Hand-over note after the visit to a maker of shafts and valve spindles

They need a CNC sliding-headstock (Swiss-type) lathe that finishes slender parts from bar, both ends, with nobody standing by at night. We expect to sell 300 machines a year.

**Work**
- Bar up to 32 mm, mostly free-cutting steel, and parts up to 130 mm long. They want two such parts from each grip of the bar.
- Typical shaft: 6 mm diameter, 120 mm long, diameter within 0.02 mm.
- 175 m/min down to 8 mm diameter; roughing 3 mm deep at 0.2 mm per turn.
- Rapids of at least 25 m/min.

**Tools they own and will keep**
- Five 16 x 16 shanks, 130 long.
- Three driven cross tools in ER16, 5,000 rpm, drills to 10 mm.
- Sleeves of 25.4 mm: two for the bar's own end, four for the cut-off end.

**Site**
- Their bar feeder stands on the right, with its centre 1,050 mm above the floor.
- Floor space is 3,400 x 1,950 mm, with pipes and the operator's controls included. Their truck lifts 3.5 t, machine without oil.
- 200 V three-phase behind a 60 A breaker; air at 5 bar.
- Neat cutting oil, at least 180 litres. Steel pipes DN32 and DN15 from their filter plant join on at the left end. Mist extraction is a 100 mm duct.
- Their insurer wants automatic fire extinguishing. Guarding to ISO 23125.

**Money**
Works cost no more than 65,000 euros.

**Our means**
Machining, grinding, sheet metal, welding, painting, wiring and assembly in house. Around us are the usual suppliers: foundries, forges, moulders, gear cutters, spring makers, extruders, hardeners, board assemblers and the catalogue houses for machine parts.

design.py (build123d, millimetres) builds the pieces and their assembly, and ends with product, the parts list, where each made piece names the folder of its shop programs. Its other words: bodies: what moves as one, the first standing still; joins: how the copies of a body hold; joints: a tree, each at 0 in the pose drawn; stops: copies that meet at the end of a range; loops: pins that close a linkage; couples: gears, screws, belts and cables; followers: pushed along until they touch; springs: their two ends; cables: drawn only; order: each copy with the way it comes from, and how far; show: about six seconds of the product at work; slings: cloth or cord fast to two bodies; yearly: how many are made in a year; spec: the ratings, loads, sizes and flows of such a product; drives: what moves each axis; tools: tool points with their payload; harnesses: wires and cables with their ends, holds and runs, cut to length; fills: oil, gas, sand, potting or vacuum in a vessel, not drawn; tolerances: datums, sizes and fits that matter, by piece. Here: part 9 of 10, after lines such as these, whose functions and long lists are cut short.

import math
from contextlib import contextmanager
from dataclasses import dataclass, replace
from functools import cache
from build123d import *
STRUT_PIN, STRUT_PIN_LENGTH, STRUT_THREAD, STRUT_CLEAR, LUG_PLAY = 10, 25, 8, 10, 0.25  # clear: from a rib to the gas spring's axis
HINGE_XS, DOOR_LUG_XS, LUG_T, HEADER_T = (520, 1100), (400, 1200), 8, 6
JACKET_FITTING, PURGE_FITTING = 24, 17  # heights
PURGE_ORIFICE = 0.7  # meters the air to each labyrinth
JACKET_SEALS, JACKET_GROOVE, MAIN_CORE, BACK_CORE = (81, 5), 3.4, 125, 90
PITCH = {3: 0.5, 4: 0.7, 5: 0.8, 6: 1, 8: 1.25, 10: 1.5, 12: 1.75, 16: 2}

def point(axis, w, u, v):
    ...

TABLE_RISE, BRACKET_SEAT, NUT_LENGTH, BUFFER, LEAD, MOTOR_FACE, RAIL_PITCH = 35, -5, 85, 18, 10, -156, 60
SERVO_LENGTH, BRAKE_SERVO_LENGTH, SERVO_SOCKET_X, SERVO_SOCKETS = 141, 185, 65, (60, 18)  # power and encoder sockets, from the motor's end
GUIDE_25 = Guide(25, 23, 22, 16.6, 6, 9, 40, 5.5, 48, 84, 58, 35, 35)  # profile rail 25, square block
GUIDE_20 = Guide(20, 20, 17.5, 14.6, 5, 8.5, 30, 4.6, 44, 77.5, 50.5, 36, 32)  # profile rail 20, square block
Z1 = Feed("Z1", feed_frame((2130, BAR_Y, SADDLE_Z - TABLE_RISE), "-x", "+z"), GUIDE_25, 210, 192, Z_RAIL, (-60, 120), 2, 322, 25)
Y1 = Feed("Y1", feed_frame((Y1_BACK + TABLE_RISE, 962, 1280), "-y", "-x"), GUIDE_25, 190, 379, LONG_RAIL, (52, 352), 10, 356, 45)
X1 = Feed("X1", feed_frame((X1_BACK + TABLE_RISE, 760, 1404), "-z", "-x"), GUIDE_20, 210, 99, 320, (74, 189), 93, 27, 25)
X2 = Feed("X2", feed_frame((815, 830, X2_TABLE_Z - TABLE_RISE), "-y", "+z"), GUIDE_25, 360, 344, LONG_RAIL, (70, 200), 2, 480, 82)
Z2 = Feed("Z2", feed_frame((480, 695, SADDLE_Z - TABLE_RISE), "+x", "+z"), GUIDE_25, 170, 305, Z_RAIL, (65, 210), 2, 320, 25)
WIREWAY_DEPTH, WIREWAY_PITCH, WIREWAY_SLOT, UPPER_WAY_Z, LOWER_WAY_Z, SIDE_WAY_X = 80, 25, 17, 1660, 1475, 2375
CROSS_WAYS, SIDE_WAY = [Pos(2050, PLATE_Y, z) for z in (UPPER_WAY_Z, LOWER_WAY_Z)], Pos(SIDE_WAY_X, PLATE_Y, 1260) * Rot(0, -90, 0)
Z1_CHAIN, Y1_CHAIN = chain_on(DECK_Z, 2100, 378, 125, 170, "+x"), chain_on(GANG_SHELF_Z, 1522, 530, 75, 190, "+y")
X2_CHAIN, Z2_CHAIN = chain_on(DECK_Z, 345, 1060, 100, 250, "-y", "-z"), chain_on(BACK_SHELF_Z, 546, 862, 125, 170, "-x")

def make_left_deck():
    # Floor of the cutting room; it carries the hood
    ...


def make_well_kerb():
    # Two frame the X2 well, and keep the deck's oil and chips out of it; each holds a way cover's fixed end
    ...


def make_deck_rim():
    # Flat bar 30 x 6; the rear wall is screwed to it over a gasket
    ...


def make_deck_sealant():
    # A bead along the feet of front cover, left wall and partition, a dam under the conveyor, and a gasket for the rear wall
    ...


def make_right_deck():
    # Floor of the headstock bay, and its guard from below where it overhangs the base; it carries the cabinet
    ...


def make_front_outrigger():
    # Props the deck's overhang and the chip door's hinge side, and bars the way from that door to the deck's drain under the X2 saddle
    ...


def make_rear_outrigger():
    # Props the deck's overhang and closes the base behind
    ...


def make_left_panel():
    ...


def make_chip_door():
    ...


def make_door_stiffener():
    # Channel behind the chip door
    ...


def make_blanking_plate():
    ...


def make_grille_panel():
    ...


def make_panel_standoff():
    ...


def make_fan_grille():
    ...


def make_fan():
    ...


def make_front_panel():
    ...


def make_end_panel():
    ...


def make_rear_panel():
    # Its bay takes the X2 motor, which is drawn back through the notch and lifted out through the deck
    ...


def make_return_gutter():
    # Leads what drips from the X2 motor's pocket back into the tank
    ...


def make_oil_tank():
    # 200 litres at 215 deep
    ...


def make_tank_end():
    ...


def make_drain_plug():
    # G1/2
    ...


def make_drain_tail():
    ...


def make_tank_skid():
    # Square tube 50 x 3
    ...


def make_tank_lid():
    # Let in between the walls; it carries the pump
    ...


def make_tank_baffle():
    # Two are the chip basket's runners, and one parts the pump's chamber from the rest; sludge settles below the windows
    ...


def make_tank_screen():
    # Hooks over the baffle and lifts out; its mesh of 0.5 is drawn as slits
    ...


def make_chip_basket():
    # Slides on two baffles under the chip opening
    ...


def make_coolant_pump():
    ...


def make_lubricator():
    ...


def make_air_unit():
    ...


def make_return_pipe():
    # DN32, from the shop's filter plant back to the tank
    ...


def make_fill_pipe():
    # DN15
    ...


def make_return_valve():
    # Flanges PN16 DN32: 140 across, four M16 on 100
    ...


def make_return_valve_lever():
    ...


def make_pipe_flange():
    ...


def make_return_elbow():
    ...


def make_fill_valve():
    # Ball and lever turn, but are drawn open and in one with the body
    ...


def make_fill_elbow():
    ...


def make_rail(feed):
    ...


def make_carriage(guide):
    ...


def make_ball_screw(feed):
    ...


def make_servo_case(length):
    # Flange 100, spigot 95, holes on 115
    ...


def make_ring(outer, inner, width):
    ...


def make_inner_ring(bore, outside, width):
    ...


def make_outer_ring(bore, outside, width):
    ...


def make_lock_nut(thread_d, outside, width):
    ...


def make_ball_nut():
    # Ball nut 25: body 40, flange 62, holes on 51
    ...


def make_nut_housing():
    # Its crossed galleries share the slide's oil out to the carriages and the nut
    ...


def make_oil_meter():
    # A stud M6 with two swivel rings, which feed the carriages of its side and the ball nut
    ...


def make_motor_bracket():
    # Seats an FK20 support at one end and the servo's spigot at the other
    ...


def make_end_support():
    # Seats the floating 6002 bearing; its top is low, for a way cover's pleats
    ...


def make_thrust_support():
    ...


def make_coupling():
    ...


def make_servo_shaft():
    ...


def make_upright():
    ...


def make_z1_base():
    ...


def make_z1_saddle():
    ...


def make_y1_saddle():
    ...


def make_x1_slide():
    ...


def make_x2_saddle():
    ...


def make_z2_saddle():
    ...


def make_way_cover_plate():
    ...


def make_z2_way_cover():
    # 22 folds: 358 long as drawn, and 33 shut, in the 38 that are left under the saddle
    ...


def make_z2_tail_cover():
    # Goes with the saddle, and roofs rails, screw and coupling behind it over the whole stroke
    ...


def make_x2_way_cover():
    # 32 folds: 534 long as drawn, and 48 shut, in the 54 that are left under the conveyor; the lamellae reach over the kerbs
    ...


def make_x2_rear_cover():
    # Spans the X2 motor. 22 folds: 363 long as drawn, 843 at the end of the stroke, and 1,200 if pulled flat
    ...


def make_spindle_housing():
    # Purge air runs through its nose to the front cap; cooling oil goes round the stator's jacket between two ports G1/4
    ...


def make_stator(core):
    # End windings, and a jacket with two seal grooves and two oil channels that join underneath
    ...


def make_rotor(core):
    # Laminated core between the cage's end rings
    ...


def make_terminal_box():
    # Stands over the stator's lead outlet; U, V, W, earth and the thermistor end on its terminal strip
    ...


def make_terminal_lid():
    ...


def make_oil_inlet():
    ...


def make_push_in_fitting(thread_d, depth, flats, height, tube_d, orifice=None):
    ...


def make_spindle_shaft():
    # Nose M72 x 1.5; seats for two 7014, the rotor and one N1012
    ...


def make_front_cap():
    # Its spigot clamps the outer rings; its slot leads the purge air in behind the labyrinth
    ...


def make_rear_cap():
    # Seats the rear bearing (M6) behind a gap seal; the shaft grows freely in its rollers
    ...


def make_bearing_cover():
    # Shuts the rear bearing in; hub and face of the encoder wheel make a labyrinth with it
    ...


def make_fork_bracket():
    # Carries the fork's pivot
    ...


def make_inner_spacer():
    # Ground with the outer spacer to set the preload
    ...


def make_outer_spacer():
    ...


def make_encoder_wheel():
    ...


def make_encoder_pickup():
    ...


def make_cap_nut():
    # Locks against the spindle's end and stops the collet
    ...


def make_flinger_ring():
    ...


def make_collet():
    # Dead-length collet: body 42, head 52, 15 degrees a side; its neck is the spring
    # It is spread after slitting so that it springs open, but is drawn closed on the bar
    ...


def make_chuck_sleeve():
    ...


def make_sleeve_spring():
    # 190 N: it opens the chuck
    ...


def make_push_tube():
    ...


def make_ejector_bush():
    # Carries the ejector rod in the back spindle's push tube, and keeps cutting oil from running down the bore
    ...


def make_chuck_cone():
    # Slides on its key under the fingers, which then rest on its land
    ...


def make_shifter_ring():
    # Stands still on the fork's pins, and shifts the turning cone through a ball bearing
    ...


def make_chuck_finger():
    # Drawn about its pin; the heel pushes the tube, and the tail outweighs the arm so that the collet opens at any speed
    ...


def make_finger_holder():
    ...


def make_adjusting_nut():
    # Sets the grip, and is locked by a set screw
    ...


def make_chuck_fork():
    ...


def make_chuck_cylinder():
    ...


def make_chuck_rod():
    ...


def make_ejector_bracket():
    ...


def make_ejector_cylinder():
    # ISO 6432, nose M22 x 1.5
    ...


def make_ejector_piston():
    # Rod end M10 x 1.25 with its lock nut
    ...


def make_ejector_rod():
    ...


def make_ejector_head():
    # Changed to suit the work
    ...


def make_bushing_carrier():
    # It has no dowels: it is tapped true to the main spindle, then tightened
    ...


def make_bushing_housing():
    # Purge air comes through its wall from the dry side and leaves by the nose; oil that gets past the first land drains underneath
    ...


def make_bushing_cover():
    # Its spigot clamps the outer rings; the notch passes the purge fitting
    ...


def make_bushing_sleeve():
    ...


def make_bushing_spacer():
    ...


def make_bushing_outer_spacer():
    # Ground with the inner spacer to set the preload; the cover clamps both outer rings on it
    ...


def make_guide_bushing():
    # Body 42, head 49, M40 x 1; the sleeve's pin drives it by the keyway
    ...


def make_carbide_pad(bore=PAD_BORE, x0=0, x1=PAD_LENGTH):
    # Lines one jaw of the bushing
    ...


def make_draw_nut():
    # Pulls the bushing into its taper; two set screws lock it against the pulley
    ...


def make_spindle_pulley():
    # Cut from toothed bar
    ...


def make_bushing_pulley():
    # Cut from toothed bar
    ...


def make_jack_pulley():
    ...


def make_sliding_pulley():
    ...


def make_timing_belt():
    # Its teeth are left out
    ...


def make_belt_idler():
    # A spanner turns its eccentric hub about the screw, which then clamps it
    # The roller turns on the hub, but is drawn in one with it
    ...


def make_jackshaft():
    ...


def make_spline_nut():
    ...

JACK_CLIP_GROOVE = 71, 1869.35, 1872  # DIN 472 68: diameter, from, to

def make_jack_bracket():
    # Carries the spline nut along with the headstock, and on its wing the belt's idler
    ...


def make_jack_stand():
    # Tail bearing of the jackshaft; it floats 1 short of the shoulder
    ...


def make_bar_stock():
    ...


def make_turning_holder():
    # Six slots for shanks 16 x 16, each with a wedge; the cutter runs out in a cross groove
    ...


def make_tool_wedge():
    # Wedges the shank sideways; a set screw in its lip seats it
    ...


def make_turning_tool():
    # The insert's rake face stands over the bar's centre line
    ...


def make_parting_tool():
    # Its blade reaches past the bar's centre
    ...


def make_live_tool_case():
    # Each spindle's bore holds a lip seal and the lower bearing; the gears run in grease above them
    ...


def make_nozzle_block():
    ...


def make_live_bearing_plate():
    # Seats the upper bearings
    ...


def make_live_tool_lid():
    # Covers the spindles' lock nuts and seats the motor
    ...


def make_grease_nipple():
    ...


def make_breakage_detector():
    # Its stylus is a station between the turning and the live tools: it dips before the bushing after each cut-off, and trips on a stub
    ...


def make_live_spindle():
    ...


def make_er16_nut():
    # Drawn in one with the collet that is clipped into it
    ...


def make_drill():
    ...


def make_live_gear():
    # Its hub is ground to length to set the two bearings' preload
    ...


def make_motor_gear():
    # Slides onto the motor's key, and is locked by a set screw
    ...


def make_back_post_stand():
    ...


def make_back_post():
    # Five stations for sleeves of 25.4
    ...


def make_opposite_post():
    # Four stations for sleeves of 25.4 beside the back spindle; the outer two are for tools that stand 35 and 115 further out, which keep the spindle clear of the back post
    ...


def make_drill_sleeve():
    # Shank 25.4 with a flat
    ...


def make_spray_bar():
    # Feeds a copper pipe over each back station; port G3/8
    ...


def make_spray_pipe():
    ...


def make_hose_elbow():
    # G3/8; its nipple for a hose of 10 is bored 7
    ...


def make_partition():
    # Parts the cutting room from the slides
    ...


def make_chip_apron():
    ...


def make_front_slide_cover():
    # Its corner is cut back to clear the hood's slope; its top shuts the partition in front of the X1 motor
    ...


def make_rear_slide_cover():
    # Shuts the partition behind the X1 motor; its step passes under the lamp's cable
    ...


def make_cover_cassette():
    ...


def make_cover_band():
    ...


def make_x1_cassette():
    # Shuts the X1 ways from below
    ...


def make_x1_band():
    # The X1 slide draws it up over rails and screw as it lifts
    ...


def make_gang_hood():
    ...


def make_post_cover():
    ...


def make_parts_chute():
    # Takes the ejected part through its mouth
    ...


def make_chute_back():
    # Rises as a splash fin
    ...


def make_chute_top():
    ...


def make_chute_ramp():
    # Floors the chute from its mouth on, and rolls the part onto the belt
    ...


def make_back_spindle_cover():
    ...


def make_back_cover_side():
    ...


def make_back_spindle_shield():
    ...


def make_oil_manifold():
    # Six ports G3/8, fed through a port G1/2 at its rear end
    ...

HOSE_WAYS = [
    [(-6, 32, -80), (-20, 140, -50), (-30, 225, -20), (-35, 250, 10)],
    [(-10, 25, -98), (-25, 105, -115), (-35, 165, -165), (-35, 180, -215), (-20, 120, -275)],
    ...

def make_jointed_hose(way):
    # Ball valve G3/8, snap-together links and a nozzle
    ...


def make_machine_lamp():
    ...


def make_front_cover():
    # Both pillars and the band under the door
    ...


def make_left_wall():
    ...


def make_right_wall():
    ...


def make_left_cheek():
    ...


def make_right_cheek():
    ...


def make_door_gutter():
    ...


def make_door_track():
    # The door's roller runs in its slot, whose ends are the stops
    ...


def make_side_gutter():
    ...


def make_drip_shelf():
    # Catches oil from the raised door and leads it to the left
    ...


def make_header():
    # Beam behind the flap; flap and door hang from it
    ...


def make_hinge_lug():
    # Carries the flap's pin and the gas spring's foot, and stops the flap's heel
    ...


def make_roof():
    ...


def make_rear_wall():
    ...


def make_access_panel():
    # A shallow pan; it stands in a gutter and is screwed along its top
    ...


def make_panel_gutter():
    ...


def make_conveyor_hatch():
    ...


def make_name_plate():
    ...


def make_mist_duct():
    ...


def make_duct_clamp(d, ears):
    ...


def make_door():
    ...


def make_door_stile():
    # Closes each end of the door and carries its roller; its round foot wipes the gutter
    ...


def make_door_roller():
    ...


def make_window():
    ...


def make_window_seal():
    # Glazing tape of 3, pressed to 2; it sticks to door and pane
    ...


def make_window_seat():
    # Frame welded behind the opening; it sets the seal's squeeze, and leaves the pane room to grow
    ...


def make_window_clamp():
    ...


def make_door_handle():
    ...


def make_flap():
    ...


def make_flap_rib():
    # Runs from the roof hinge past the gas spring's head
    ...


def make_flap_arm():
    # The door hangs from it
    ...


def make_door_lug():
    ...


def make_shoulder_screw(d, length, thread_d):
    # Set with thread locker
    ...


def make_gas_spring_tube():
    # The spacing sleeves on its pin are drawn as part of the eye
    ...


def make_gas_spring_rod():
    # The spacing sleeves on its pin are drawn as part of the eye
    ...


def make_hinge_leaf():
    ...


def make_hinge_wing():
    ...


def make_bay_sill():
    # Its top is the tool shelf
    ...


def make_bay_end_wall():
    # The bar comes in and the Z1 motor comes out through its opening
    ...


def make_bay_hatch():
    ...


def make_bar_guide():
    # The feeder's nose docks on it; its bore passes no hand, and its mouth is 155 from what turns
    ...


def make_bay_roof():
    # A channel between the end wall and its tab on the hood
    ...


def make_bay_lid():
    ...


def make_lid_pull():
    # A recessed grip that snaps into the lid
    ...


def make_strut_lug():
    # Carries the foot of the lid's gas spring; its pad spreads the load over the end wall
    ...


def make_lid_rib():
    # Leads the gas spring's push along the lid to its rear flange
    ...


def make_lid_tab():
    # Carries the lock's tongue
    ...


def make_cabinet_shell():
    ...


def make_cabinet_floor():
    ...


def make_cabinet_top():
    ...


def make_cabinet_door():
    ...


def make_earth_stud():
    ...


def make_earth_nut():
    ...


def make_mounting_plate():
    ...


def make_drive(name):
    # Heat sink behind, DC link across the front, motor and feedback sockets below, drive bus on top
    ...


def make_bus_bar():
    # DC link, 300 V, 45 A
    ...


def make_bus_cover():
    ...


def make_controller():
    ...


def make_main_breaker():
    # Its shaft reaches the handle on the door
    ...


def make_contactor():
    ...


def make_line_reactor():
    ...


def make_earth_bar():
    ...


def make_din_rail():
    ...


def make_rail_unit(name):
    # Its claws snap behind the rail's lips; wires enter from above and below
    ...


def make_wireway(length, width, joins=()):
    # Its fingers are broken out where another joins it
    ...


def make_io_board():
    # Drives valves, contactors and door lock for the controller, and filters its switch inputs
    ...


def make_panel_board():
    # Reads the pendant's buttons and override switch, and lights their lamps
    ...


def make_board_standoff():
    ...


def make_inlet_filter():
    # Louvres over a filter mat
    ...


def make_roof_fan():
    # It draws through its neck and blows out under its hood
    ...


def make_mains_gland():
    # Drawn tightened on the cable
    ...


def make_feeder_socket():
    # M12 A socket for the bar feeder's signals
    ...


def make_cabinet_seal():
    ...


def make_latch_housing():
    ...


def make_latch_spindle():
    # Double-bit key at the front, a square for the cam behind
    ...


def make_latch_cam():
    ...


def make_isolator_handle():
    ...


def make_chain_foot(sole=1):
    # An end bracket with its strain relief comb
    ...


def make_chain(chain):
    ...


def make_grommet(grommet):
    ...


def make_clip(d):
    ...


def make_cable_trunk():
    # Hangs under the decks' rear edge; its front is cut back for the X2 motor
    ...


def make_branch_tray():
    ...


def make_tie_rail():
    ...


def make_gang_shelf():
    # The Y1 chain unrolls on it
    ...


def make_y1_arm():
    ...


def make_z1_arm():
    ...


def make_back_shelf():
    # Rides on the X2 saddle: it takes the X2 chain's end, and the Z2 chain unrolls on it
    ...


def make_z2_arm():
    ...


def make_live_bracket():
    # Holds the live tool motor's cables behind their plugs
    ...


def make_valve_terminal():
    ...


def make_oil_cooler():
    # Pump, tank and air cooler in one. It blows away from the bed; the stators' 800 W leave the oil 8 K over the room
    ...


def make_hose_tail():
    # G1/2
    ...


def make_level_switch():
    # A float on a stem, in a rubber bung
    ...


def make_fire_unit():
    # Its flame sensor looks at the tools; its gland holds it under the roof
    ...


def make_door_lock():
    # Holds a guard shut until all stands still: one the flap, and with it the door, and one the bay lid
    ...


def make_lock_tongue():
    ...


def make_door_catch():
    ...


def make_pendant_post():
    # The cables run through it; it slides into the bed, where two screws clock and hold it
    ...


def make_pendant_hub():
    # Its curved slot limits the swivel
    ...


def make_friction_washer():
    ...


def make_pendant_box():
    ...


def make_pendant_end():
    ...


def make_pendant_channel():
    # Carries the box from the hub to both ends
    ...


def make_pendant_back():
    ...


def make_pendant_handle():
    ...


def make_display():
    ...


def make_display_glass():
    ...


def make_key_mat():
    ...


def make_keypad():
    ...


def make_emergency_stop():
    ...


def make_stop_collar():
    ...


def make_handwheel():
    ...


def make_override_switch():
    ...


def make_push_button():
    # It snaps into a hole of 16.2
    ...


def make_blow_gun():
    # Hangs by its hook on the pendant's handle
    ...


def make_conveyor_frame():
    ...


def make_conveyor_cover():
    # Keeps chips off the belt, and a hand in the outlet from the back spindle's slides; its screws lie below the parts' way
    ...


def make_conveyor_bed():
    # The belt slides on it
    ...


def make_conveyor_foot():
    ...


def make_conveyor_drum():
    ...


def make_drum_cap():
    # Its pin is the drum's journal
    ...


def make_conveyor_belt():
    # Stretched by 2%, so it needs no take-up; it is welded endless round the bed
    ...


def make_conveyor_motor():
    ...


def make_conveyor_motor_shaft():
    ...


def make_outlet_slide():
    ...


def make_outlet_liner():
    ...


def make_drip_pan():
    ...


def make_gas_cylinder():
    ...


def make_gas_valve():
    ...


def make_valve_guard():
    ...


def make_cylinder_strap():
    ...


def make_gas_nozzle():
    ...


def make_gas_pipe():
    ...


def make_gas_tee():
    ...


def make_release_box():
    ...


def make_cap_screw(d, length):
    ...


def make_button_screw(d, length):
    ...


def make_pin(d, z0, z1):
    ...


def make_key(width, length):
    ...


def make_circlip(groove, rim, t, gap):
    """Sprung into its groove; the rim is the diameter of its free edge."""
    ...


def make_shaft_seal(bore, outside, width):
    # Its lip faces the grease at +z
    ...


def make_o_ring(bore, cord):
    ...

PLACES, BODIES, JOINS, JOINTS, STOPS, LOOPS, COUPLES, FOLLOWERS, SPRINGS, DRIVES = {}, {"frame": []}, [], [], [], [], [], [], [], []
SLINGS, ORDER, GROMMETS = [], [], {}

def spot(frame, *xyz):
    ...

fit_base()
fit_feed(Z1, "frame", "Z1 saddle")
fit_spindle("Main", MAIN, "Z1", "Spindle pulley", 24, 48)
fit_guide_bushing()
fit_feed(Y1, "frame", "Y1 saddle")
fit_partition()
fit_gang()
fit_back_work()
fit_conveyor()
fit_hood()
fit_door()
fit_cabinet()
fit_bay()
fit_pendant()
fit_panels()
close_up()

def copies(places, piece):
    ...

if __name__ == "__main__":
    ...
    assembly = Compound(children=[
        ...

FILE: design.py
        *copies(PLACES["Left deck"], make_left_deck()),  # Left deck
        *copies(PLACES["Well kerb"], make_well_kerb()),  # Well kerb
        *copies(PLACES["Deck rim"], make_deck_rim()),  # Deck rim
        *copies(PLACES["Deck sealant"], make_deck_sealant()),  # Deck sealant
        *copies(PLACES["Right deck"], make_right_deck()),  # Right deck
        *copies(PLACES["Front outrigger"], make_front_outrigger()),  # Front outrigger
        *copies(PLACES["Rear outrigger"], make_rear_outrigger()),  # Rear outrigger
        *copies(PLACES["Left panel"], make_left_panel()),  # Left panel
        *copies(PLACES["Chip door"], make_chip_door()),  # Chip door
        *copies(PLACES["Door stiffener"], make_door_stiffener()),  # Door stiffener
        *copies(PLACES["Blanking plate"], make_blanking_plate()),  # Blanking plate
        *copies(PLACES["Grille panel"], make_grille_panel()),  # Grille panel
        *copies(PLACES["Panel standoff"], make_panel_standoff()),  # Panel standoff
        *copies(PLACES["Fan grille"], make_fan_grille()),  # Fan grille
        *copies(PLACES["Fan"], make_fan()),  # Fan
        *copies(PLACES["Front panel"], make_front_panel()),  # Front panel
        *copies(PLACES["End panel"], make_end_panel()),  # End panel
        *copies(PLACES["Rear panel"], make_rear_panel()),  # Rear panel
        *copies(PLACES["Return gutter"], make_return_gutter()),  # Return gutter
        *copies(PLACES["Oil tank"], make_oil_tank()),  # Oil tank
        *copies(PLACES["Tank end"], make_tank_end()),  # Tank end
        *copies(PLACES["Tank skid"], make_tank_skid()),  # Tank skid
        *copies(PLACES["Tank lid"], make_tank_lid()),  # Tank lid
        *copies(PLACES["Tank baffle"], make_tank_baffle()),  # Tank baffle
        *copies(PLACES["Tank screen"], make_tank_screen()),  # Tank screen
        *copies(PLACES["Drain socket"], make_ring(28, 20.96, 16)),  # Drain socket
        *copies(PLACES["Drain plug"], make_drain_plug()),  # Drain plug
        *copies(PLACES["Drain tail"], make_drain_tail()),  # Drain tail
        *copies(PLACES["Chip basket"], make_chip_basket()),  # Chip basket
        *copies(PLACES["Coolant pump"], make_coolant_pump()),  # Coolant pump
        *copies(PLACES["Lubricator"], make_lubricator()),  # Lubricator
        *copies(PLACES["Air unit"], make_air_unit()),  # Air unit
        *copies(PLACES["Return pipe"], make_return_pipe()),  # Return pipe
        *copies(PLACES["Fill pipe"], make_fill_pipe()),  # Fill pipe
        *copies(PLACES["Return valve"], make_return_valve()),  # Return valve
        *copies(PLACES["Return valve lever"], make_return_valve_lever()),  # Return valve lever
        *copies(PLACES["Pipe flange"], make_pipe_flange()),  # Pipe flange
        *copies(PLACES["Return elbow"], make_return_elbow()),  # Return elbow
        *copies(PLACES["Fill valve"], make_fill_valve()),  # Fill valve
        *copies(PLACES["Fill elbow"], make_fill_elbow()),  # Fill elbow
        *copies(PLACES["Y1 and X2 rail"], make_rail(Y1)),  # Y1 and X2 rail
        *copies(PLACES["X1 rail"], make_rail(X1)),  # X1 rail
        *copies(PLACES["Z rail"], make_rail(Z2)),  # Z rail
        *copies(PLACES["Carriage 25"], make_carriage(GUIDE_25)),  # Carriage 25
        *copies(PLACES["Carriage 20"], make_carriage(GUIDE_20)),  # Carriage 20
        *copies(PLACES["Z1 ball screw"], make_ball_screw(Z1)),  # Z1 ball screw
        *copies(PLACES["Y1 ball screw"], make_ball_screw(Y1)),  # Y1 ball screw
        *copies(PLACES["X1 ball screw"], make_ball_screw(X1)),  # X1 ball screw
        *copies(PLACES["X2 ball screw"], make_ball_screw(X2)),  # X2 ball screw
        *copies(PLACES["Z2 ball screw"], make_ball_screw(Z2)),  # Z2 ball screw
        *copies(PLACES["Ball nut"], make_ball_nut()),  # Ball nut
        *copies(PLACES["Nut housing"], make_nut_housing()),  # Nut housing
        *copies(PLACES["Oil meter"], make_oil_meter()),  # Oil meter
        *copies(PLACES["Oil inlet"], make_oil_inlet()),  # Oil inlet
        *copies(PLACES["Motor bracket"], make_motor_bracket()),  # Motor bracket
        *copies(PLACES["End support"], make_end_support()),  # End support
        *copies(PLACES["Thrust support"], make_thrust_support()),  # Thrust support
        *copies(PLACES["Thrust inner ring"], make_ring(30, 20, 56)),  # Thrust inner ring
        *copies(PLACES["Lock nut M20"], make_lock_nut(20, 34, 13)),  # Lock nut M20
        *copies(PLACES["Coupling"], make_coupling()),  # Coupling
        *copies(PLACES["End buffer"], make_ring(40, 30.5, BUFFER)),  # End buffer
        *copies(PLACES["Servo case"], make_servo_case(SERVO_LENGTH)),  # Servo case
        *copies(PLACES["Brake servo case"], make_servo_case(BRAKE_SERVO_LENGTH)),  # Brake servo case
        *copies(PLACES["Servo shaft"], make_servo_shaft()),  # Servo shaft
        *copies(PLACES["Brake servo shaft"], make_servo_shaft()),  # Brake servo shaft
        *copies(PLACES["Bearing 6002 inner"], make_inner_ring(15, 32, 9)),  # Bearing 6002 inner
        *copies(PLACES["Bearing 6002 outer"], make_outer_ring(15, 32, 9)),  # Bearing 6002 outer
        *copies(PLACES["Bearing 6004 inner"], make_inner_ring(20, 42, 12)),  # Bearing 6004 inner
        *copies(PLACES["Bearing 6004 outer"], make_outer_ring(20, 42, 12)),  # Bearing 6004 outer
        *copies(PLACES["Bearing 6008 inner"], make_inner_ring(40, 68, 15)),  # Bearing 6008 inner
        *copies(PLACES["Bearing 6008 outer"], make_outer_ring(40, 68, 15)),  # Bearing 6008 outer
        *copies(PLACES["Bearing 6913 inner"], make_inner_ring(65, 90, 13)),  # Bearing 6913 inner
        *copies(PLACES["Bearing 6913 outer"], make_outer_ring(65, 90, 13)),  # Bearing 6913 outer
        *copies(PLACES["Bearing N1012 inner"], make_inner_ring(60, 95, 18)),  # Bearing N1012 inner
        *copies(PLACES["Bearing N1012 outer"], make_outer_ring(60, 95, 18)),  # Bearing N1012 outer
        *copies(PLACES["Bearing 7002 inner"], make_inner_ring(15, 32, 9)),  # Bearing 7002 inner
        *copies(PLACES["Bearing 7002 outer"], make_outer_ring(15, 32, 9)),  # Bearing 7002 outer
        *copies(PLACES["Bearing 7012 inner"], make_inner_ring(60, 95, 18)),  # Bearing 7012 inner
        *copies(PLACES["Bearing 7012 outer"], make_outer_ring(60, 95, 18)),  # Bearing 7012 outer
        *copies(PLACES["Bearing 7014 inner"], make_inner_ring(70, 110, 20)),  # Bearing 7014 inner
        *copies(PLACES["Bearing 7014 outer"], make_outer_ring(70, 110, 20)),  # Bearing 7014 outer
        *copies(PLACES["Upright"], make_upright()),  # Upright
        *copies(PLACES["Z1 base"], make_z1_base()),  # Z1 base
        *copies(PLACES["Z1 saddle"], make_z1_saddle()),  # Z1 saddle
        *copies(PLACES["Y1 saddle"], make_y1_saddle()),  # Y1 saddle
        *copies(PLACES["X1 slide"], make_x1_slide()),  # X1 slide
        *copies(PLACES["X2 saddle"], make_x2_saddle()),  # X2 saddle
        *copies(PLACES["Z2 saddle"], make_z2_saddle()),  # Z2 saddle
        *copies(PLACES["Way cover plate"], make_way_cover_plate()),  # Way cover plate
        *copies(PLACES["Z2 tail cover"], make_z2_tail_cover()),  # Z2 tail cover
        *copies(PLACES["Z2 way cover"], make_z2_way_cover()),  # Z2 way cover
        *copies(PLACES["X2 way cover"], make_x2_way_cover()),  # X2 way cover
        *copies(PLACES["X2 rear cover"], make_x2_rear_cover()),  # X2 rear cover
        *copies(PLACES["Spindle housing"], make_spindle_housing()),  # Spindle housing
        *copies(PLACES["Spindle shaft"], make_spindle_shaft()),  # Spindle shaft
        *copies(PLACES["Front cap"], make_front_cap()),  # Front cap
        *copies(PLACES["Rear cap"], make_rear_cap()),  # Rear cap
        *copies(PLACES["Bearing cover"], make_bearing_cover()),  # Bearing cover

        *copies(PLACES["Fork bracket"], make_fork_bracket()),  # Fork bracket
        *copies(PLACES["Inner spacer"], make_inner_spacer()),  # Inner spacer
        *copies(PLACES["Outer spacer"], make_outer_spacer()),  # Outer spacer
        *copies(PLACES["Lock nut M70"], make_lock_nut(70, 92, 18)),  # Lock nut M70
        *copies(PLACES["Lock nut M60"], make_lock_nut(60, 76, 16)),  # Lock nut M60
        *copies(PLACES["Main stator"], make_stator(MAIN_CORE)),  # Main stator
        *copies(PLACES["Main rotor"], make_rotor(MAIN_CORE)),  # Main rotor
        *copies(PLACES["Back stator"], make_stator(BACK_CORE)),  # Back stator
        *copies(PLACES["Back rotor"], make_rotor(BACK_CORE)),  # Back rotor
        *copies(PLACES["Jacket seal"], make_o_ring(156, 2.5)),  # Jacket seal
        *copies(PLACES["Terminal box"], make_terminal_box()),  # Terminal box
        *copies(PLACES["Jacket fitting"], make_push_in_fitting(13.16, 8, 17, JACKET_FITTING, 8)),  # Jacket fitting
        *copies(PLACES["Purge fitting"], make_push_in_fitting(5, 4, 9, PURGE_FITTING, 4, PURGE_ORIFICE)),  # Purge fitting
        *copies(PLACES["Encoder wheel"], make_encoder_wheel()),  # Encoder wheel
        *copies(PLACES["Encoder pickup"], make_encoder_pickup()),  # Encoder pickup
        *copies(PLACES["Cap nut"], make_cap_nut()),  # Cap nut
        *copies(PLACES["Flinger ring"], make_flinger_ring()),  # Flinger ring
        *copies(PLACES["Collet"], make_collet()),  # Collet
        *copies(PLACES["Chuck sleeve"], make_chuck_sleeve()),  # Chuck sleeve
        *copies(PLACES["Sleeve spring"], make_sleeve_spring()),  # Sleeve spring
        *copies(PLACES["Push tube"], make_push_tube()),  # Push tube
        *copies(PLACES["Chuck cone"], make_chuck_cone()),  # Chuck cone
        *copies(PLACES["Shifter ring"], make_shifter_ring()),  # Shifter ring
        *copies(PLACES["Chuck finger"], make_chuck_finger()),  # Chuck finger
        *copies(PLACES["Finger holder"], make_finger_holder()),  # Finger holder
        *copies(PLACES["Adjusting nut"], make_adjusting_nut()),  # Adjusting nut
        *copies(PLACES["Chuck fork"], make_chuck_fork()),  # Chuck fork
        *copies(PLACES["Chuck cylinder"], make_chuck_cylinder()),  # Chuck cylinder
        *copies(PLACES["Chuck rod"], make_chuck_rod()),  # Chuck rod
        *copies(PLACES["Ejector bracket"], make_ejector_bracket()),  # Ejector bracket
        *copies(PLACES["Ejector cylinder"], make_ejector_cylinder()),  # Ejector cylinder
        *copies(PLACES["Ejector piston"], make_ejector_piston()),  # Ejector piston
        *copies(PLACES["Ejector rod"], make_ejector_rod()),  # Ejector rod
        *copies(PLACES["Ejector head"], make_ejector_head()),  # Ejector head
        *copies(PLACES["Ejector bush"], make_ejector_bush()),  # Ejector bush
        *copies(PLACES["Bushing carrier"], make_bushing_carrier()),  # Bushing carrier
        *copies(PLACES["Bushing housing"], make_bushing_housing()),  # Bushing housing
        *copies(PLACES["Bushing cover"], make_bushing_cover()),  # Bushing cover
        *copies(PLACES["Bushing sleeve"], make_bushing_sleeve()),  # Bushing sleeve
        *copies(PLACES["Bushing spacer"], make_bushing_spacer()),  # Bushing spacer
        *copies(PLACES["Bushing outer spacer"], make_bushing_outer_spacer()),  # Bushing outer spacer
        *copies(PLACES["Guide bushing"], make_guide_bushing()),  # Guide bushing
        *copies(PLACES["Carbide pad"], make_carbide_pad()),  # Carbide pad
        *copies(PLACES["Draw nut"], make_draw_nut()),  # Draw nut
        *copies(PLACES["Spindle pulley"], make_spindle_pulley()),  # Spindle pulley
        *copies(PLACES["Bushing pulley"], make_bushing_pulley()),  # Bushing pulley
        *copies(PLACES["Jack pulley"], make_jack_pulley()),  # Jack pulley
        *copies(PLACES["Sliding pulley"], make_sliding_pulley()),  # Sliding pulley
        *copies(PLACES["Timing belt"], make_timing_belt()),  # Timing belt
        *copies(PLACES["Belt idler"], make_belt_idler()),  # Belt idler
        *copies(PLACES["Jackshaft"], make_jackshaft()),  # Jackshaft
        *copies(PLACES["Spline nut"], make_spline_nut()),  # Spline nut
        *copies(PLACES["Jack bracket"], make_jack_bracket()),  # Jack bracket
        *copies(PLACES["Jack stand"], make_jack_stand()),  # Jack stand
        *copies(PLACES["Bar stock"], make_bar_stock()),  # Bar stock
        *copies(PLACES["Turning holder"], make_turning_holder()),  # Turning holder
        *copies(PLACES["Tool wedge"], make_tool_wedge()),  # Tool wedge
        *copies(PLACES["Turning tool"], make_turning_tool()),  # Turning tool
        *copies(PLACES["Parting tool"], make_parting_tool()),  # Parting tool
        *copies(PLACES["Breakage detector"], make_breakage_detector()),  # Breakage detector
        *copies(PLACES["Live tool case"], make_live_tool_case()),  # Live tool case
        *copies(PLACES["Live tool lid"], make_live_tool_lid()),  # Live tool lid
        *copies(PLACES["Live bearing plate"], make_live_bearing_plate()),  # Live bearing plate
        *copies(PLACES["Grease nipple"], make_grease_nipple()),  # Grease nipple
        *copies(PLACES["Live spindle"], make_live_spindle()),  # Live spindle
        *copies(PLACES["Lock nut M15"], make_lock_nut(15, 25, 5)),  # Lock nut M15
        *copies(PLACES["Live seal"], make_shaft_seal(20, 32, 7)),  # Live seal
        *copies(PLACES["ER16 nut"], make_er16_nut()),  # ER16 nut
        *copies(PLACES["Drill"], make_drill()),  # Drill
        *copies(PLACES["Live gear"], make_live_gear()),  # Live gear
        *copies(PLACES["Motor gear"], make_motor_gear()),  # Motor gear
        *copies(PLACES["Back post stand"], make_back_post_stand()),  # Back post stand
        *copies(PLACES["Back post"], make_back_post()),  # Back post
        *copies(PLACES["Opposite post"], make_opposite_post()),  # Opposite post
        *copies(PLACES["Drill sleeve"], make_drill_sleeve()),  # Drill sleeve
        *copies(PLACES["Spray bar"], make_spray_bar()),  # Spray bar
        *copies(PLACES["Spray pipe"], make_spray_pipe()),  # Spray pipe
        *copies(PLACES["Hose elbow"], make_hose_elbow()),  # Hose elbow
        *copies(PLACES["Partition"], make_partition()),  # Partition
        *copies(PLACES["Chip apron"], make_chip_apron()),  # Chip apron
        *copies(PLACES["Front slide cover"], make_front_slide_cover()),  # Front slide cover
        *copies(PLACES["Rear slide cover"], make_rear_slide_cover()),  # Rear slide cover
        *copies(PLACES["Cover cassette"], make_cover_cassette()),  # Cover cassette
        *copies(PLACES["Cover band"], make_cover_band()),  # Cover band
        *copies(PLACES["X1 cassette"], make_x1_cassette()),  # X1 cassette
        *copies(PLACES["X1 band"], make_x1_band()),  # X1 band
        *copies(PLACES["Gang hood"], make_gang_hood()),  # Gang hood
        *copies(PLACES["Post cover"], make_post_cover()),  # Post cover
        *copies(PLACES["Parts chute"], make_parts_chute()),  # Parts chute
        *copies(PLACES["Chute back"], make_chute_back()),  # Chute back
        *copies(PLACES["Chute top"], make_chute_top()),  # Chute top
        *copies(PLACES["Chute ramp"], make_chute_ramp()),  # Chute ramp
        *copies(PLACES["Back spindle cover"], make_back_spindle_cover()),  # Back spindle cover
        *copies(PLACES["Back cover side"], make_back_cover_side()),  # Back cover side
        *copies(PLACES["Back spindle shield"], make_back_spindle_shield()),  # Back spindle shield
        *copies(PLACES["Oil manifold"], make_oil_manifold()),  # Oil manifold
        *copies(PLACES["Rear hose"], make_jointed_hose(HOSE_WAYS[0])),  # Rear hose
        *copies(PLACES["Outer live tool hose"], make_jointed_hose(HOSE_WAYS[1])),  # Outer live tool hose
        *copies(PLACES["Inner live tool hose"], make_jointed_hose(HOSE_WAYS[2])),  # Inner live tool hose
        *copies(PLACES["Turning tool hose"], make_jointed_hose(HOSE_WAYS[3])),  # Turning tool hose
        *copies(PLACES["Back post hose"], make_jointed_hose(HOSE_WAYS[4])),  # Back post hose
        *copies(PLACES["Cut-off hose"], make_jointed_hose(HOSE_WAYS[5])),  # Cut-off hose
        *copies(PLACES["Machine lamp"], make_machine_lamp()),  # Machine lamp
        *copies(PLACES["Front cover"], make_front_cover()),  # Front cover
        *copies(PLACES["Left wall"], make_left_wall()),  # Left wall
        *copies(PLACES["Right wall"], make_right_wall()),  # Right wall
        *copies(PLACES["Left cheek"], make_left_cheek()),  # Left cheek
        *copies(PLACES["Right cheek"], make_right_cheek()),  # Right cheek
        *copies(PLACES["Door gutter"], make_door_gutter()),  # Door gutter
        *copies(PLACES["Door track"], make_door_track()),  # Door track
        *copies(PLACES["Side gutter"], make_side_gutter()),  # Side gutter
        *copies(PLACES["Drip shelf"], make_drip_shelf()),  # Drip shelf
        *copies(PLACES["Header"], make_header()),  # Header
        *copies(PLACES["Hinge lug"], make_hinge_lug()),  # Hinge lug
        *copies(PLACES["Roof"], make_roof()),  # Roof
        *copies(PLACES["Rear wall"], make_rear_wall()),  # Rear wall
        *copies(PLACES["Access panel"], make_access_panel()),  # Access panel
        *copies(PLACES["Panel gutter"], make_panel_gutter()),  # Panel gutter
        *copies(PLACES["Conveyor hatch"], make_conveyor_hatch()),  # Conveyor hatch
        *copies(PLACES["Name plate"], make_name_plate()),  # Name plate
        *copies(PLACES["Mist duct"], make_mist_duct()),  # Mist duct
        *copies(PLACES["Duct clamp 160"], make_duct_clamp(160, (-1, 1))),  # Duct clamp 160
        *copies(PLACES["Duct clamp 100"], make_duct_clamp(104, (1,))),  # Duct clamp 100
        *copies(PLACES["Door"], make_door()),  # Door
        *copies(PLACES["Door stile"], make_door_stile()),  # Door stile
        *copies(PLACES["Door roller"], make_door_roller()),  # Door roller
        *copies(PLACES["Window"], make_window()),  # Window
        *copies(PLACES["Window seal"], make_window_seal()),  # Window seal
        *copies(PLACES["Window seat"], make_window_seat()),  # Window seat
        *copies(PLACES["Window clamp"], make_window_clamp()),  # Window clamp
        *copies(PLACES["Door handle"], make_door_handle()),  # Door handle
        *copies(PLACES["Flap"], make_flap()),  # Flap
        *copies(PLACES["Flap rib"], make_flap_rib()),  # Flap rib
        *copies(PLACES["Flap arm"], make_flap_arm()),  # Flap arm
        *copies(PLACES["Door lug"], make_door_lug()),  # Door lug
        *copies(PLACES["Pivot screw"], make_shoulder_screw(8, LUG_T + 2 * LUG_PLAY, 6)),  # Pivot screw
        *copies(PLACES["Strut screw"], make_shoulder_screw(STRUT_PIN, STRUT_PIN_LENGTH, STRUT_THREAD)),  # Strut screw
        *copies(PLACES["Gas spring tube"], make_gas_spring_tube()),  # Gas spring tube
        *copies(PLACES["Gas spring rod"], make_gas_spring_rod()),  # Gas spring rod
        *copies(PLACES["Hinge leaf"], make_hinge_leaf()),  # Hinge leaf
        *copies(PLACES["Hinge wing"], make_hinge_wing()),  # Hinge wing
        *copies(PLACES["Bay sill"], make_bay_sill()),  # Bay sill
        *copies(PLACES["Bay end wall"], make_bay_end_wall()),  # Bay end wall
        *copies(PLACES["Bay hatch"], make_bay_hatch()),  # Bay hatch
        *copies(PLACES["Bar guide"], make_bar_guide()),  # Bar guide
        *copies(PLACES["Bay roof"], make_bay_roof()),  # Bay roof
        *copies(PLACES["Bay lid"], make_bay_lid()),  # Bay lid
        *copies(PLACES["Lid pull"], make_lid_pull()),  # Lid pull
        *copies(PLACES["Strut lug"], make_strut_lug()),  # Strut lug
        *copies(PLACES["Lid rib"], make_lid_rib()),  # Lid rib
        *copies(PLACES["Lid tab"], make_lid_tab()),  # Lid tab
        *copies(PLACES["Lid spring tube"], make_gas_spring_tube()),  # Lid spring tube
        *copies(PLACES["Lid spring rod"], make_gas_spring_rod()),  # Lid spring rod
        *copies(PLACES["Cabinet shell"], make_cabinet_shell()),  # Cabinet shell
        *copies(PLACES["Cabinet floor"], make_cabinet_floor()),  # Cabinet floor
        *copies(PLACES["Cabinet top"], make_cabinet_top()),  # Cabinet top
        *copies(PLACES["Cabinet door"], make_cabinet_door()),  # Cabinet door
        *copies(PLACES["Earth stud"], make_earth_stud()),  # Earth stud
        *copies(PLACES["Earth nut"], make_earth_nut()),  # Earth nut
        *copies(PLACES["Mounting plate"], make_mounting_plate()),  # Mounting plate
        *copies(PLACES["Cable trunk"], make_cable_trunk()),  # Cable trunk
        *copies(PLACES["Branch tray"], make_branch_tray()),  # Branch tray
        *copies(PLACES["Tie rail"], make_tie_rail()),  # Tie rail
        *copies(PLACES["Gang shelf"], make_gang_shelf()),  # Gang shelf
        *copies(PLACES["Y1 arm"], make_y1_arm()),  # Y1 arm
        *copies(PLACES["Z1 arm"], make_z1_arm()),  # Z1 arm
        *copies(PLACES["Back shelf"], make_back_shelf()),  # Back shelf
        *copies(PLACES["Z2 arm"], make_z2_arm()),  # Z2 arm
        *copies(PLACES["Live bracket"], make_live_bracket()),  # Live bracket
        *copies(PLACES["Bus bar"], make_bus_bar()),  # Bus bar
        *copies(PLACES["Bus cover"], make_bus_cover()),  # Bus cover
        *copies(PLACES["IO board"], make_io_board()),  # IO board
        *copies(PLACES["Panel board"], make_panel_board()),  # Panel board
        *copies(PLACES["Supply unit"], make_drive("Supply unit")),  # Supply unit
        *copies(PLACES["Spindle drive"], make_drive("Spindle drive")),  # Spindle drive
        *copies(PLACES["Servo drive"], make_drive("Servo drive")),  # Servo drive
        *copies(PLACES["Controller"], make_controller()),  # Controller
        *copies(PLACES["Main breaker"], make_main_breaker()),  # Main breaker
        *copies(PLACES["Contactor"], make_contactor()),  # Contactor
        *copies(PLACES["Line reactor"], make_line_reactor()),  # Line reactor
        *copies(PLACES["Earth bar"], make_earth_bar()),  # Earth bar
        *copies(PLACES["DIN rail"], make_din_rail()),  # DIN rail
        *copies(PLACES["Circuit breaker"], make_rail_unit("Circuit breaker")),  # Circuit breaker
        *copies(PLACES["Motor protector"], make_rail_unit("Motor protector")),  # Motor protector
        *copies(PLACES["Small contactor"], make_rail_unit("Small contactor")),  # Small contactor
        *copies(PLACES["Control supply"], make_rail_unit("Control supply")),  # Control supply
        *copies(PLACES["Safety relay"], make_rail_unit("Safety relay")),  # Safety relay
        *copies(PLACES["Terminal row"], make_rail_unit("Terminal row")),  # Terminal row
        *copies(PLACES["Cross wireway"], make_wireway(590, 40)),  # Cross wireway
        *copies(PLACES["Side wireway"], make_wireway(840, 60, [z - SIDE_WAY.position.Z for z in (LOWER_WAY_Z, UPPER_WAY_Z)])),  # Side wireway
        *copies(PLACES["Board standoff"], make_board_standoff()),  # Board standoff
        *copies(PLACES["Roof fan"], make_roof_fan()),  # Roof fan
        *copies(PLACES["Inlet filter"], make_inlet_filter()),  # Inlet filter
        *copies(PLACES["Mains gland"], make_mains_gland()),  # Mains gland
        *copies(PLACES["Feeder socket"], make_feeder_socket()),  # Feeder socket
        *copies(PLACES["Cabinet seal"], make_cabinet_seal()),  # Cabinet seal
        *copies(PLACES["Latch housing"], make_latch_housing()),  # Latch housing
        *copies(PLACES["Latch spindle"], make_latch_spindle()),  # Latch spindle
        *copies(PLACES["Latch cam"], make_latch_cam()),  # Latch cam
        *copies(PLACES["Isolator handle"], make_isolator_handle()),  # Isolator handle
        *copies(PLACES["Clip 4"], make_clip(4)),  # Clip 4
        *copies(PLACES["Clip 16"], make_clip(16)),  # Clip 16
        *copies(PLACES["Valve terminal"], make_valve_terminal()),  # Valve terminal
        *copies(PLACES["Oil cooler"], make_oil_cooler()),  # Oil cooler
        *copies(PLACES["Hose tail"], make_hose_tail()),  # Hose tail
        *copies(PLACES["Level switch"], make_level_switch()),  # Level switch
        *copies(PLACES["Fire unit"], make_fire_unit()),  # Fire unit
        *copies(PLACES["Door lock"], make_door_lock()),  # Door lock
        *copies(PLACES["Lock tongue"], make_lock_tongue()),  # Lock tongue
        *copies(PLACES["Door catch"], make_door_catch()),  # Door catch
        *copies(PLACES["Chain R75"], make_chain(Y1_CHAIN)),  # Chain R75
        *copies(PLACES["Chain R100"], make_chain(X2_CHAIN)),  # Chain R100
        *copies(PLACES["Chain R125"], make_chain(Z1_CHAIN)),  # Chain R125
        *copies(PLACES["Chain foot"], make_chain_foot()),  # Chain foot
        *copies(PLACES["Terminal lid"], make_terminal_lid()),  # Terminal lid
        *copies(PLACES["Nozzle block"], make_nozzle_block()),  # Nozzle block
        *copies(PLACES["Grommet 6 wall 6"], make_grommet(GROMMETS["Grommet 6 wall 6"])),  # Grommet 6 wall 6
        *copies(PLACES["Grommet 12/22/12 wall 6"], make_grommet(GROMMETS["Grommet 12/22/12 wall 6"])),  # Grommet 12/22/12 wall 6
        *copies(PLACES["Grommet 16 wall 2"], make_grommet(GROMMETS["Grommet 16 wall 2"])),  # Grommet 16 wall 2
        *copies(PLACES["Grommet 16/12/16 wall 2"], make_grommet(GROMMETS["Grommet 16/12/16 wall 2"])),  # Grommet 16/12/16 wall 2
        *copies(PLACES["Grommet 22 wall 2"], make_grommet(GROMMETS["Grommet 22 wall 2"])),  # Grommet 22 wall 2
        *copies(PLACES["Grommet 22 wall 6"], make_grommet(GROMMETS["Grommet 22 wall 6"])),  # Grommet 22 wall 6
        *copies(PLACES["Grommet 22 wall 4"], make_grommet(GROMMETS["Grommet 22 wall 4"])),  # Grommet 22 wall 4
        *copies(PLACES["Pendant post"], make_pendant_post()),  # Pendant post
        *copies(PLACES["Pendant hub"], make_pendant_hub()),  # Pendant hub
        *copies(PLACES["Friction washer"], make_friction_washer()),  # Friction washer
        *copies(PLACES["Pendant box"], make_pendant_box()),  # Pendant box
        *copies(PLACES["Pendant end"], make_pendant_end()),  # Pendant end
        *copies(PLACES["Pendant channel"], make_pendant_channel()),  # Pendant channel
        *copies(PLACES["Pendant back"], make_pendant_back()),  # Pendant back
        *copies(PLACES["Pendant handle"], make_pendant_handle()),  # Pendant handle
        *copies(PLACES["Display"], make_display()),  # Display
        *copies(PLACES["Display glass"], make_display_glass()),  # Display glass
        *copies(PLACES["Key mat"], make_key_mat()),  # Key mat
        *copies(PLACES["Keypad"], make_keypad()),  # Keypad
        *copies(PLACES["Emergency stop"], make_emergency_stop()),  # Emergency stop
        *copies(PLACES["Stop collar"], make_stop_collar()),  # Stop collar
        *copies(PLACES["Handwheel"], make_handwheel()),  # Handwheel
        *copies(PLACES["Override switch"], make_override_switch()),  # Override switch
        *copies(PLACES["White button"], make_push_button()),  # White button
        *copies(PLACES["Black button"], make_push_button()),  # Black button
        *copies(PLACES["Green button"], make_push_button()),  # Green button
        *copies(PLACES["Red button"], make_push_button()),  # Red button
        *copies(PLACES["Panel nut M22"], make_lock_nut(22, 30, 6)),  # Panel nut M22
        *copies(PLACES["Panel nut M16"], make_lock_nut(16, 24, 5)),  # Panel nut M16
        *copies(PLACES["Blow gun"], make_blow_gun()),  # Blow gun
        *copies(PLACES["Conveyor frame"], make_conveyor_frame()),  # Conveyor frame
        *copies(PLACES["Conveyor bed"], make_conveyor_bed()),  # Conveyor bed
        *copies(PLACES["Conveyor cover"], make_conveyor_cover()),  # Conveyor cover
        *copies(PLACES["Conveyor foot"], make_conveyor_foot()),  # Conveyor foot
        *copies(PLACES["Conveyor drum"], make_conveyor_drum()),  # Conveyor drum
        *copies(PLACES["Drum cap"], make_drum_cap()),  # Drum cap
        *copies(PLACES["Conveyor belt"], make_conveyor_belt()),  # Conveyor belt
        *copies(PLACES["Conveyor motor"], make_conveyor_motor()),  # Conveyor motor
        *copies(PLACES["Conveyor motor shaft"], make_conveyor_motor_shaft()),  # Conveyor motor shaft
        *copies(PLACES["Outlet slide"], make_outlet_slide()),  # Outlet slide
        *copies(PLACES["Outlet liner"], make_outlet_liner()),  # Outlet liner
        *copies(PLACES["Drip pan"], make_drip_pan()),  # Drip pan
        *copies(PLACES["Gas cylinder"], make_gas_cylinder()),  # Gas cylinder
        *copies(PLACES["Gas valve"], make_gas_valve()),  # Gas valve
        *copies(PLACES["Valve guard"], make_valve_guard()),  # Valve guard
        *copies(PLACES["Cylinder strap"], make_cylinder_strap()),  # Cylinder strap
        *copies(PLACES["Gas nozzle"], make_gas_nozzle()),  # Gas nozzle
        *copies(PLACES["Gas pipe"], make_gas_pipe()),  # Gas pipe
        *copies(PLACES["Gas tee"], make_gas_tee()),  # Gas tee
        *copies(PLACES["Release box"], make_release_box()),  # Release box
        *copies(PLACES["Dowel 4x12"], make_pin(4, 0, 12)),  # Dowel 4x12
        *copies(PLACES["Dowel 6x10"], make_pin(6, 0, 10)),  # Dowel 6x10
        *copies(PLACES["Dowel 6x40"], make_pin(6, 0, 40)),  # Dowel 6x40
        *copies(PLACES["Dowel 8x20"], make_pin(8, 0, 20)),  # Dowel 8x20
        *copies(PLACES["Dowel 10x24"], make_pin(10, 0, 24)),  # Dowel 10x24
        *copies(PLACES["Dowel 10x40"], make_pin(10, 0, 40)),  # Dowel 10x40
        *copies(PLACES["Key 4x16"], make_key(4, 16)),  # Key 4x16
        *copies(PLACES["Key 6x14"], make_key(6, 14)),  # Key 6x14
        *copies(PLACES["Shaft circlip 15"], make_circlip(14.3, 18.5, 1, 2)),  # Shaft circlip 15
        *copies(PLACES["Shaft circlip 65"], make_circlip(62, 71, 2.5, 6)),  # Shaft circlip 65
        *copies(PLACES["Bore circlip 68"], make_circlip(JACK_CLIP_GROOVE[0], 61, 2.5, 6)),  # Bore circlip 68
        *copies(PLACES["Bore circlip 90"], make_circlip(93.5, 83, 3, 7)),  # Bore circlip 90
        *copies(PLACES["Set screw M6x8"], make_pin(6, -8, 0)),  # Set screw M6x8
        *copies(PLACES["Set screw M8x16"], make_pin(8, -16, 0)),  # Set screw M8x16
        *copies(PLACES["Button screw M3x5"], make_button_screw(3, 5)),  # Button screw M3x5
        *copies(PLACES["Button screw M4x10"], make_button_screw(4, 10)),  # Button screw M4x10
        *copies(PLACES["Button screw M5x8"], make_button_screw(5, 8)),  # Button screw M5x8
        *copies(PLACES["Button screw M5x10"], make_button_screw(5, 10)),  # Button screw M5x10
        *copies(PLACES["Button screw M5x12"], make_button_screw(5, 12)),  # Button screw M5x12
        *copies(PLACES["Button screw M6x12"], make_button_screw(6, 12)),  # Button screw M6x12
        *copies(PLACES["Button screw M8x20"], make_button_screw(8, 20)),  # Button screw M8x20
        *copies(PLACES["Cap screw M4x50"], make_cap_screw(4, 50)),  # Cap screw M4x50
        *copies(PLACES["Cap screw M5x20"], make_cap_screw(5, 20)),  # Cap screw M5x20
        *copies(PLACES["Cap screw M5x30"], make_cap_screw(5, 30)),  # Cap screw M5x30
        *copies(PLACES["Cap screw M6x20"], make_cap_screw(6, 20)),  # Cap screw M6x20
        *copies(PLACES["Cap screw M6x25"], make_cap_screw(6, 25)),  # Cap screw M6x25
        *copies(PLACES["Cap screw M6x150"], make_cap_screw(6, 150)),  # Cap screw M6x150
        *copies(PLACES["Cap screw M8x20"], make_cap_screw(8, 20)),  # Cap screw M8x20
        *copies(PLACES["Cap screw M8x35"], make_cap_screw(8, 35)),  # Cap screw M8x35
        *copies(PLACES["Cap screw M10x35"], make_cap_screw(10, 35)),  # Cap screw M10x35
        *copies(PLACES["Cap screw M12x60"], make_cap_screw(12, 60)),  # Cap screw M12x60
        *copies(PLACES["Cap screw M16x35"], make_cap_screw(16, 35)),  # Cap screw M16x35
        *copies(PLACES["Cap screw M16x70"], make_cap_screw(16, 70)),  # Cap screw M16x70
    ])


# Materials, finishes and bought units

IRON, COVER, PLATE, C45, ALUMINIUM = "cast iron GJL-300", "steel DC01", "mild steel S235", "steel C45", "aluminium 6061-T6"
ALLOY, CASE_STEEL = "alloy steel 42CrMo4", "case-hardening steel 16MnCr5"
WHITE, DARK, DOOR_GREY, CREAM, IVORY = "#e4e6ee paint", "#45485a paint", "#a2a3ab paint", "#ddd8c4 paint", "#d9d8d0 paint"
CAST_GREY, MACHINE_GREY, PIPE_GREEN, HARD_ANODISED = "#5d6266 paint", "#8b8f92 paint", "#c5dc45 paint", "black anodised aluminium"
BLACK, BRIGHT, RUBBER, GROUND = "blackened steel", "ground steel", "black rubber", ("bearing steel", "ground steel")
RAIL_25, RAIL_20 = "profile rail and carriage 25, standard, 26.5 kN", "profile rail and carriage 20, standard, 17.8 kN"
BALL_SCREW, THRUST = "ball screw and nut 25 x 10, ground, 29 kN", "flanged thrust bearing unit FK20 for ball screws"
SERVO = "AC servo motor 100 flange, 1 kW, 3000 rpm, 200 V, shaft with keyway"
BRAKE_SERVO, ROLLER_BEARING = SERVO + ", brake", "cylindrical roller bearing N1012, 60 x 95 x 18, P4"
MAIN_MOTOR, BACK_MOTOR = "built-in spindle motor 3.7/7.5 kW, 8000 rpm, 200 V", "built-in spindle motor 2.2/3.7 kW, 8000 rpm, 200 V"
GEAR_MOTOR, SPLINE = "gear motor 80 square, 25 W, 200 V, 300 rpm", "ball spline 25, shaft and nut"
CHUCK_CYLINDER, EJECTOR_CYLINDER = "compact air cylinder 50 x 40 with feet, rod clevis and two reed switches", "round air cylinder 25 x 100 with reed switch"
DISPLAY, KEYPAD = "CNC display unit 8.4 inch with soft keys, 24 V 15 W", "CNC keyboard and mode panel 24 V"
RETURN_VALVE, ROLLER_COVER = "flanged ball valve DN32 PN16 with lever", "spring roller way cover, band 611 wide, pull-out 400"
LATCH = "quarter-turn latch 22 with double-bit insert"
LID_SPRING = "gas spring with eyes 8/18, stroke 150, length 430, 300 N"
X1_ROLLER_COVER = "spring roller way cover, band 286 wide, pull-out 150"
DRAG_CHAIN = "drag chain 25 x 57 inside, with end brackets", "PA6-GF30", "black plastic"  # one series, in three radii
GAS_SPRING, BUTT_HINGE = "gas spring with eyes 8/18, stroke 150, length 430, 500 N", "butt hinge 60 x 52"


def thread(male, d, pitch, axis, w0, w1, u=0, v=0):
    return {"male": male, "d": d, "pitch": pitch, "from": list(point(axis, w0, u, v)), "to": list(point(axis, w1, u, v))}


def tapped(screws, depth=None):
    end = screws.grip + depth if depth else screws.length + 1
    return [{"male": False, "d": screws.d, "pitch": PITCH[screws.d], "from": spot(place, 0, 0, -screws.grip), "to": spot(place, 0, 0, -end)} for place in screws.places]


def made(folder, material, finish, threads=None):
    return {"folder": folder, "material": material, "finish": finish, **({"threads": threads} if threads else {})}


def bought(name, material=None, finish=None, grams=None, threads=None, **more):
    given = {"bought": name, "material": material, "finish": finish, "grams": grams, "threads": threads, **more}
    return {key: value for key, value in given.items() if value}


def standard(name):
    return {"bought": name, "finish": BLACK}


def circlip(name, grams):
    return bought(name, "spring steel", BLACK, grams, flexible=True)


def ball_screw(feed):
    return BALL_SCREW, *GROUND, round(250 + 3.5 * feed.thread), [thread(True, 25, LEAD, "x", 0, feed.thread), thread(True, 20, 1, "x", -70, -55)]


def grommet(name):
    return bought(f"split cable {name.lower()}", "rubber NBR", RUBBER, 4 + sum(GROMMETS[name].bores) // 2)


def push_button(colour):
    return "lit snap-in push button 16, rectangular, 24 V", "PA6", f"{colour} plastic", 12


JOINTED_HOSE = "jointed coolant hose 1/2 inch with ball valve G3/8 and nozzle", "acetal (POM)", "#ece6d6 plastic", 130, [thread(True, 16.66, 1.337, "z", 0, 11)]


def hose(d, finish, spots, first="frame"):
    """A hose through the spots; it passes each in the direction from the one before to the one after."""
    ways = [Vector(*spots[min(k + 1, len(spots) - 1)]) - Vector(*spots[max(k - 1, 0)]) for k in range(len(spots))]
    return {"d": d, "finish": finish, "through": [[first if k == 0 else "frame", list(at), list(way.normalized())] for k, (at, way) in enumerate(zip(spots, ways))]}
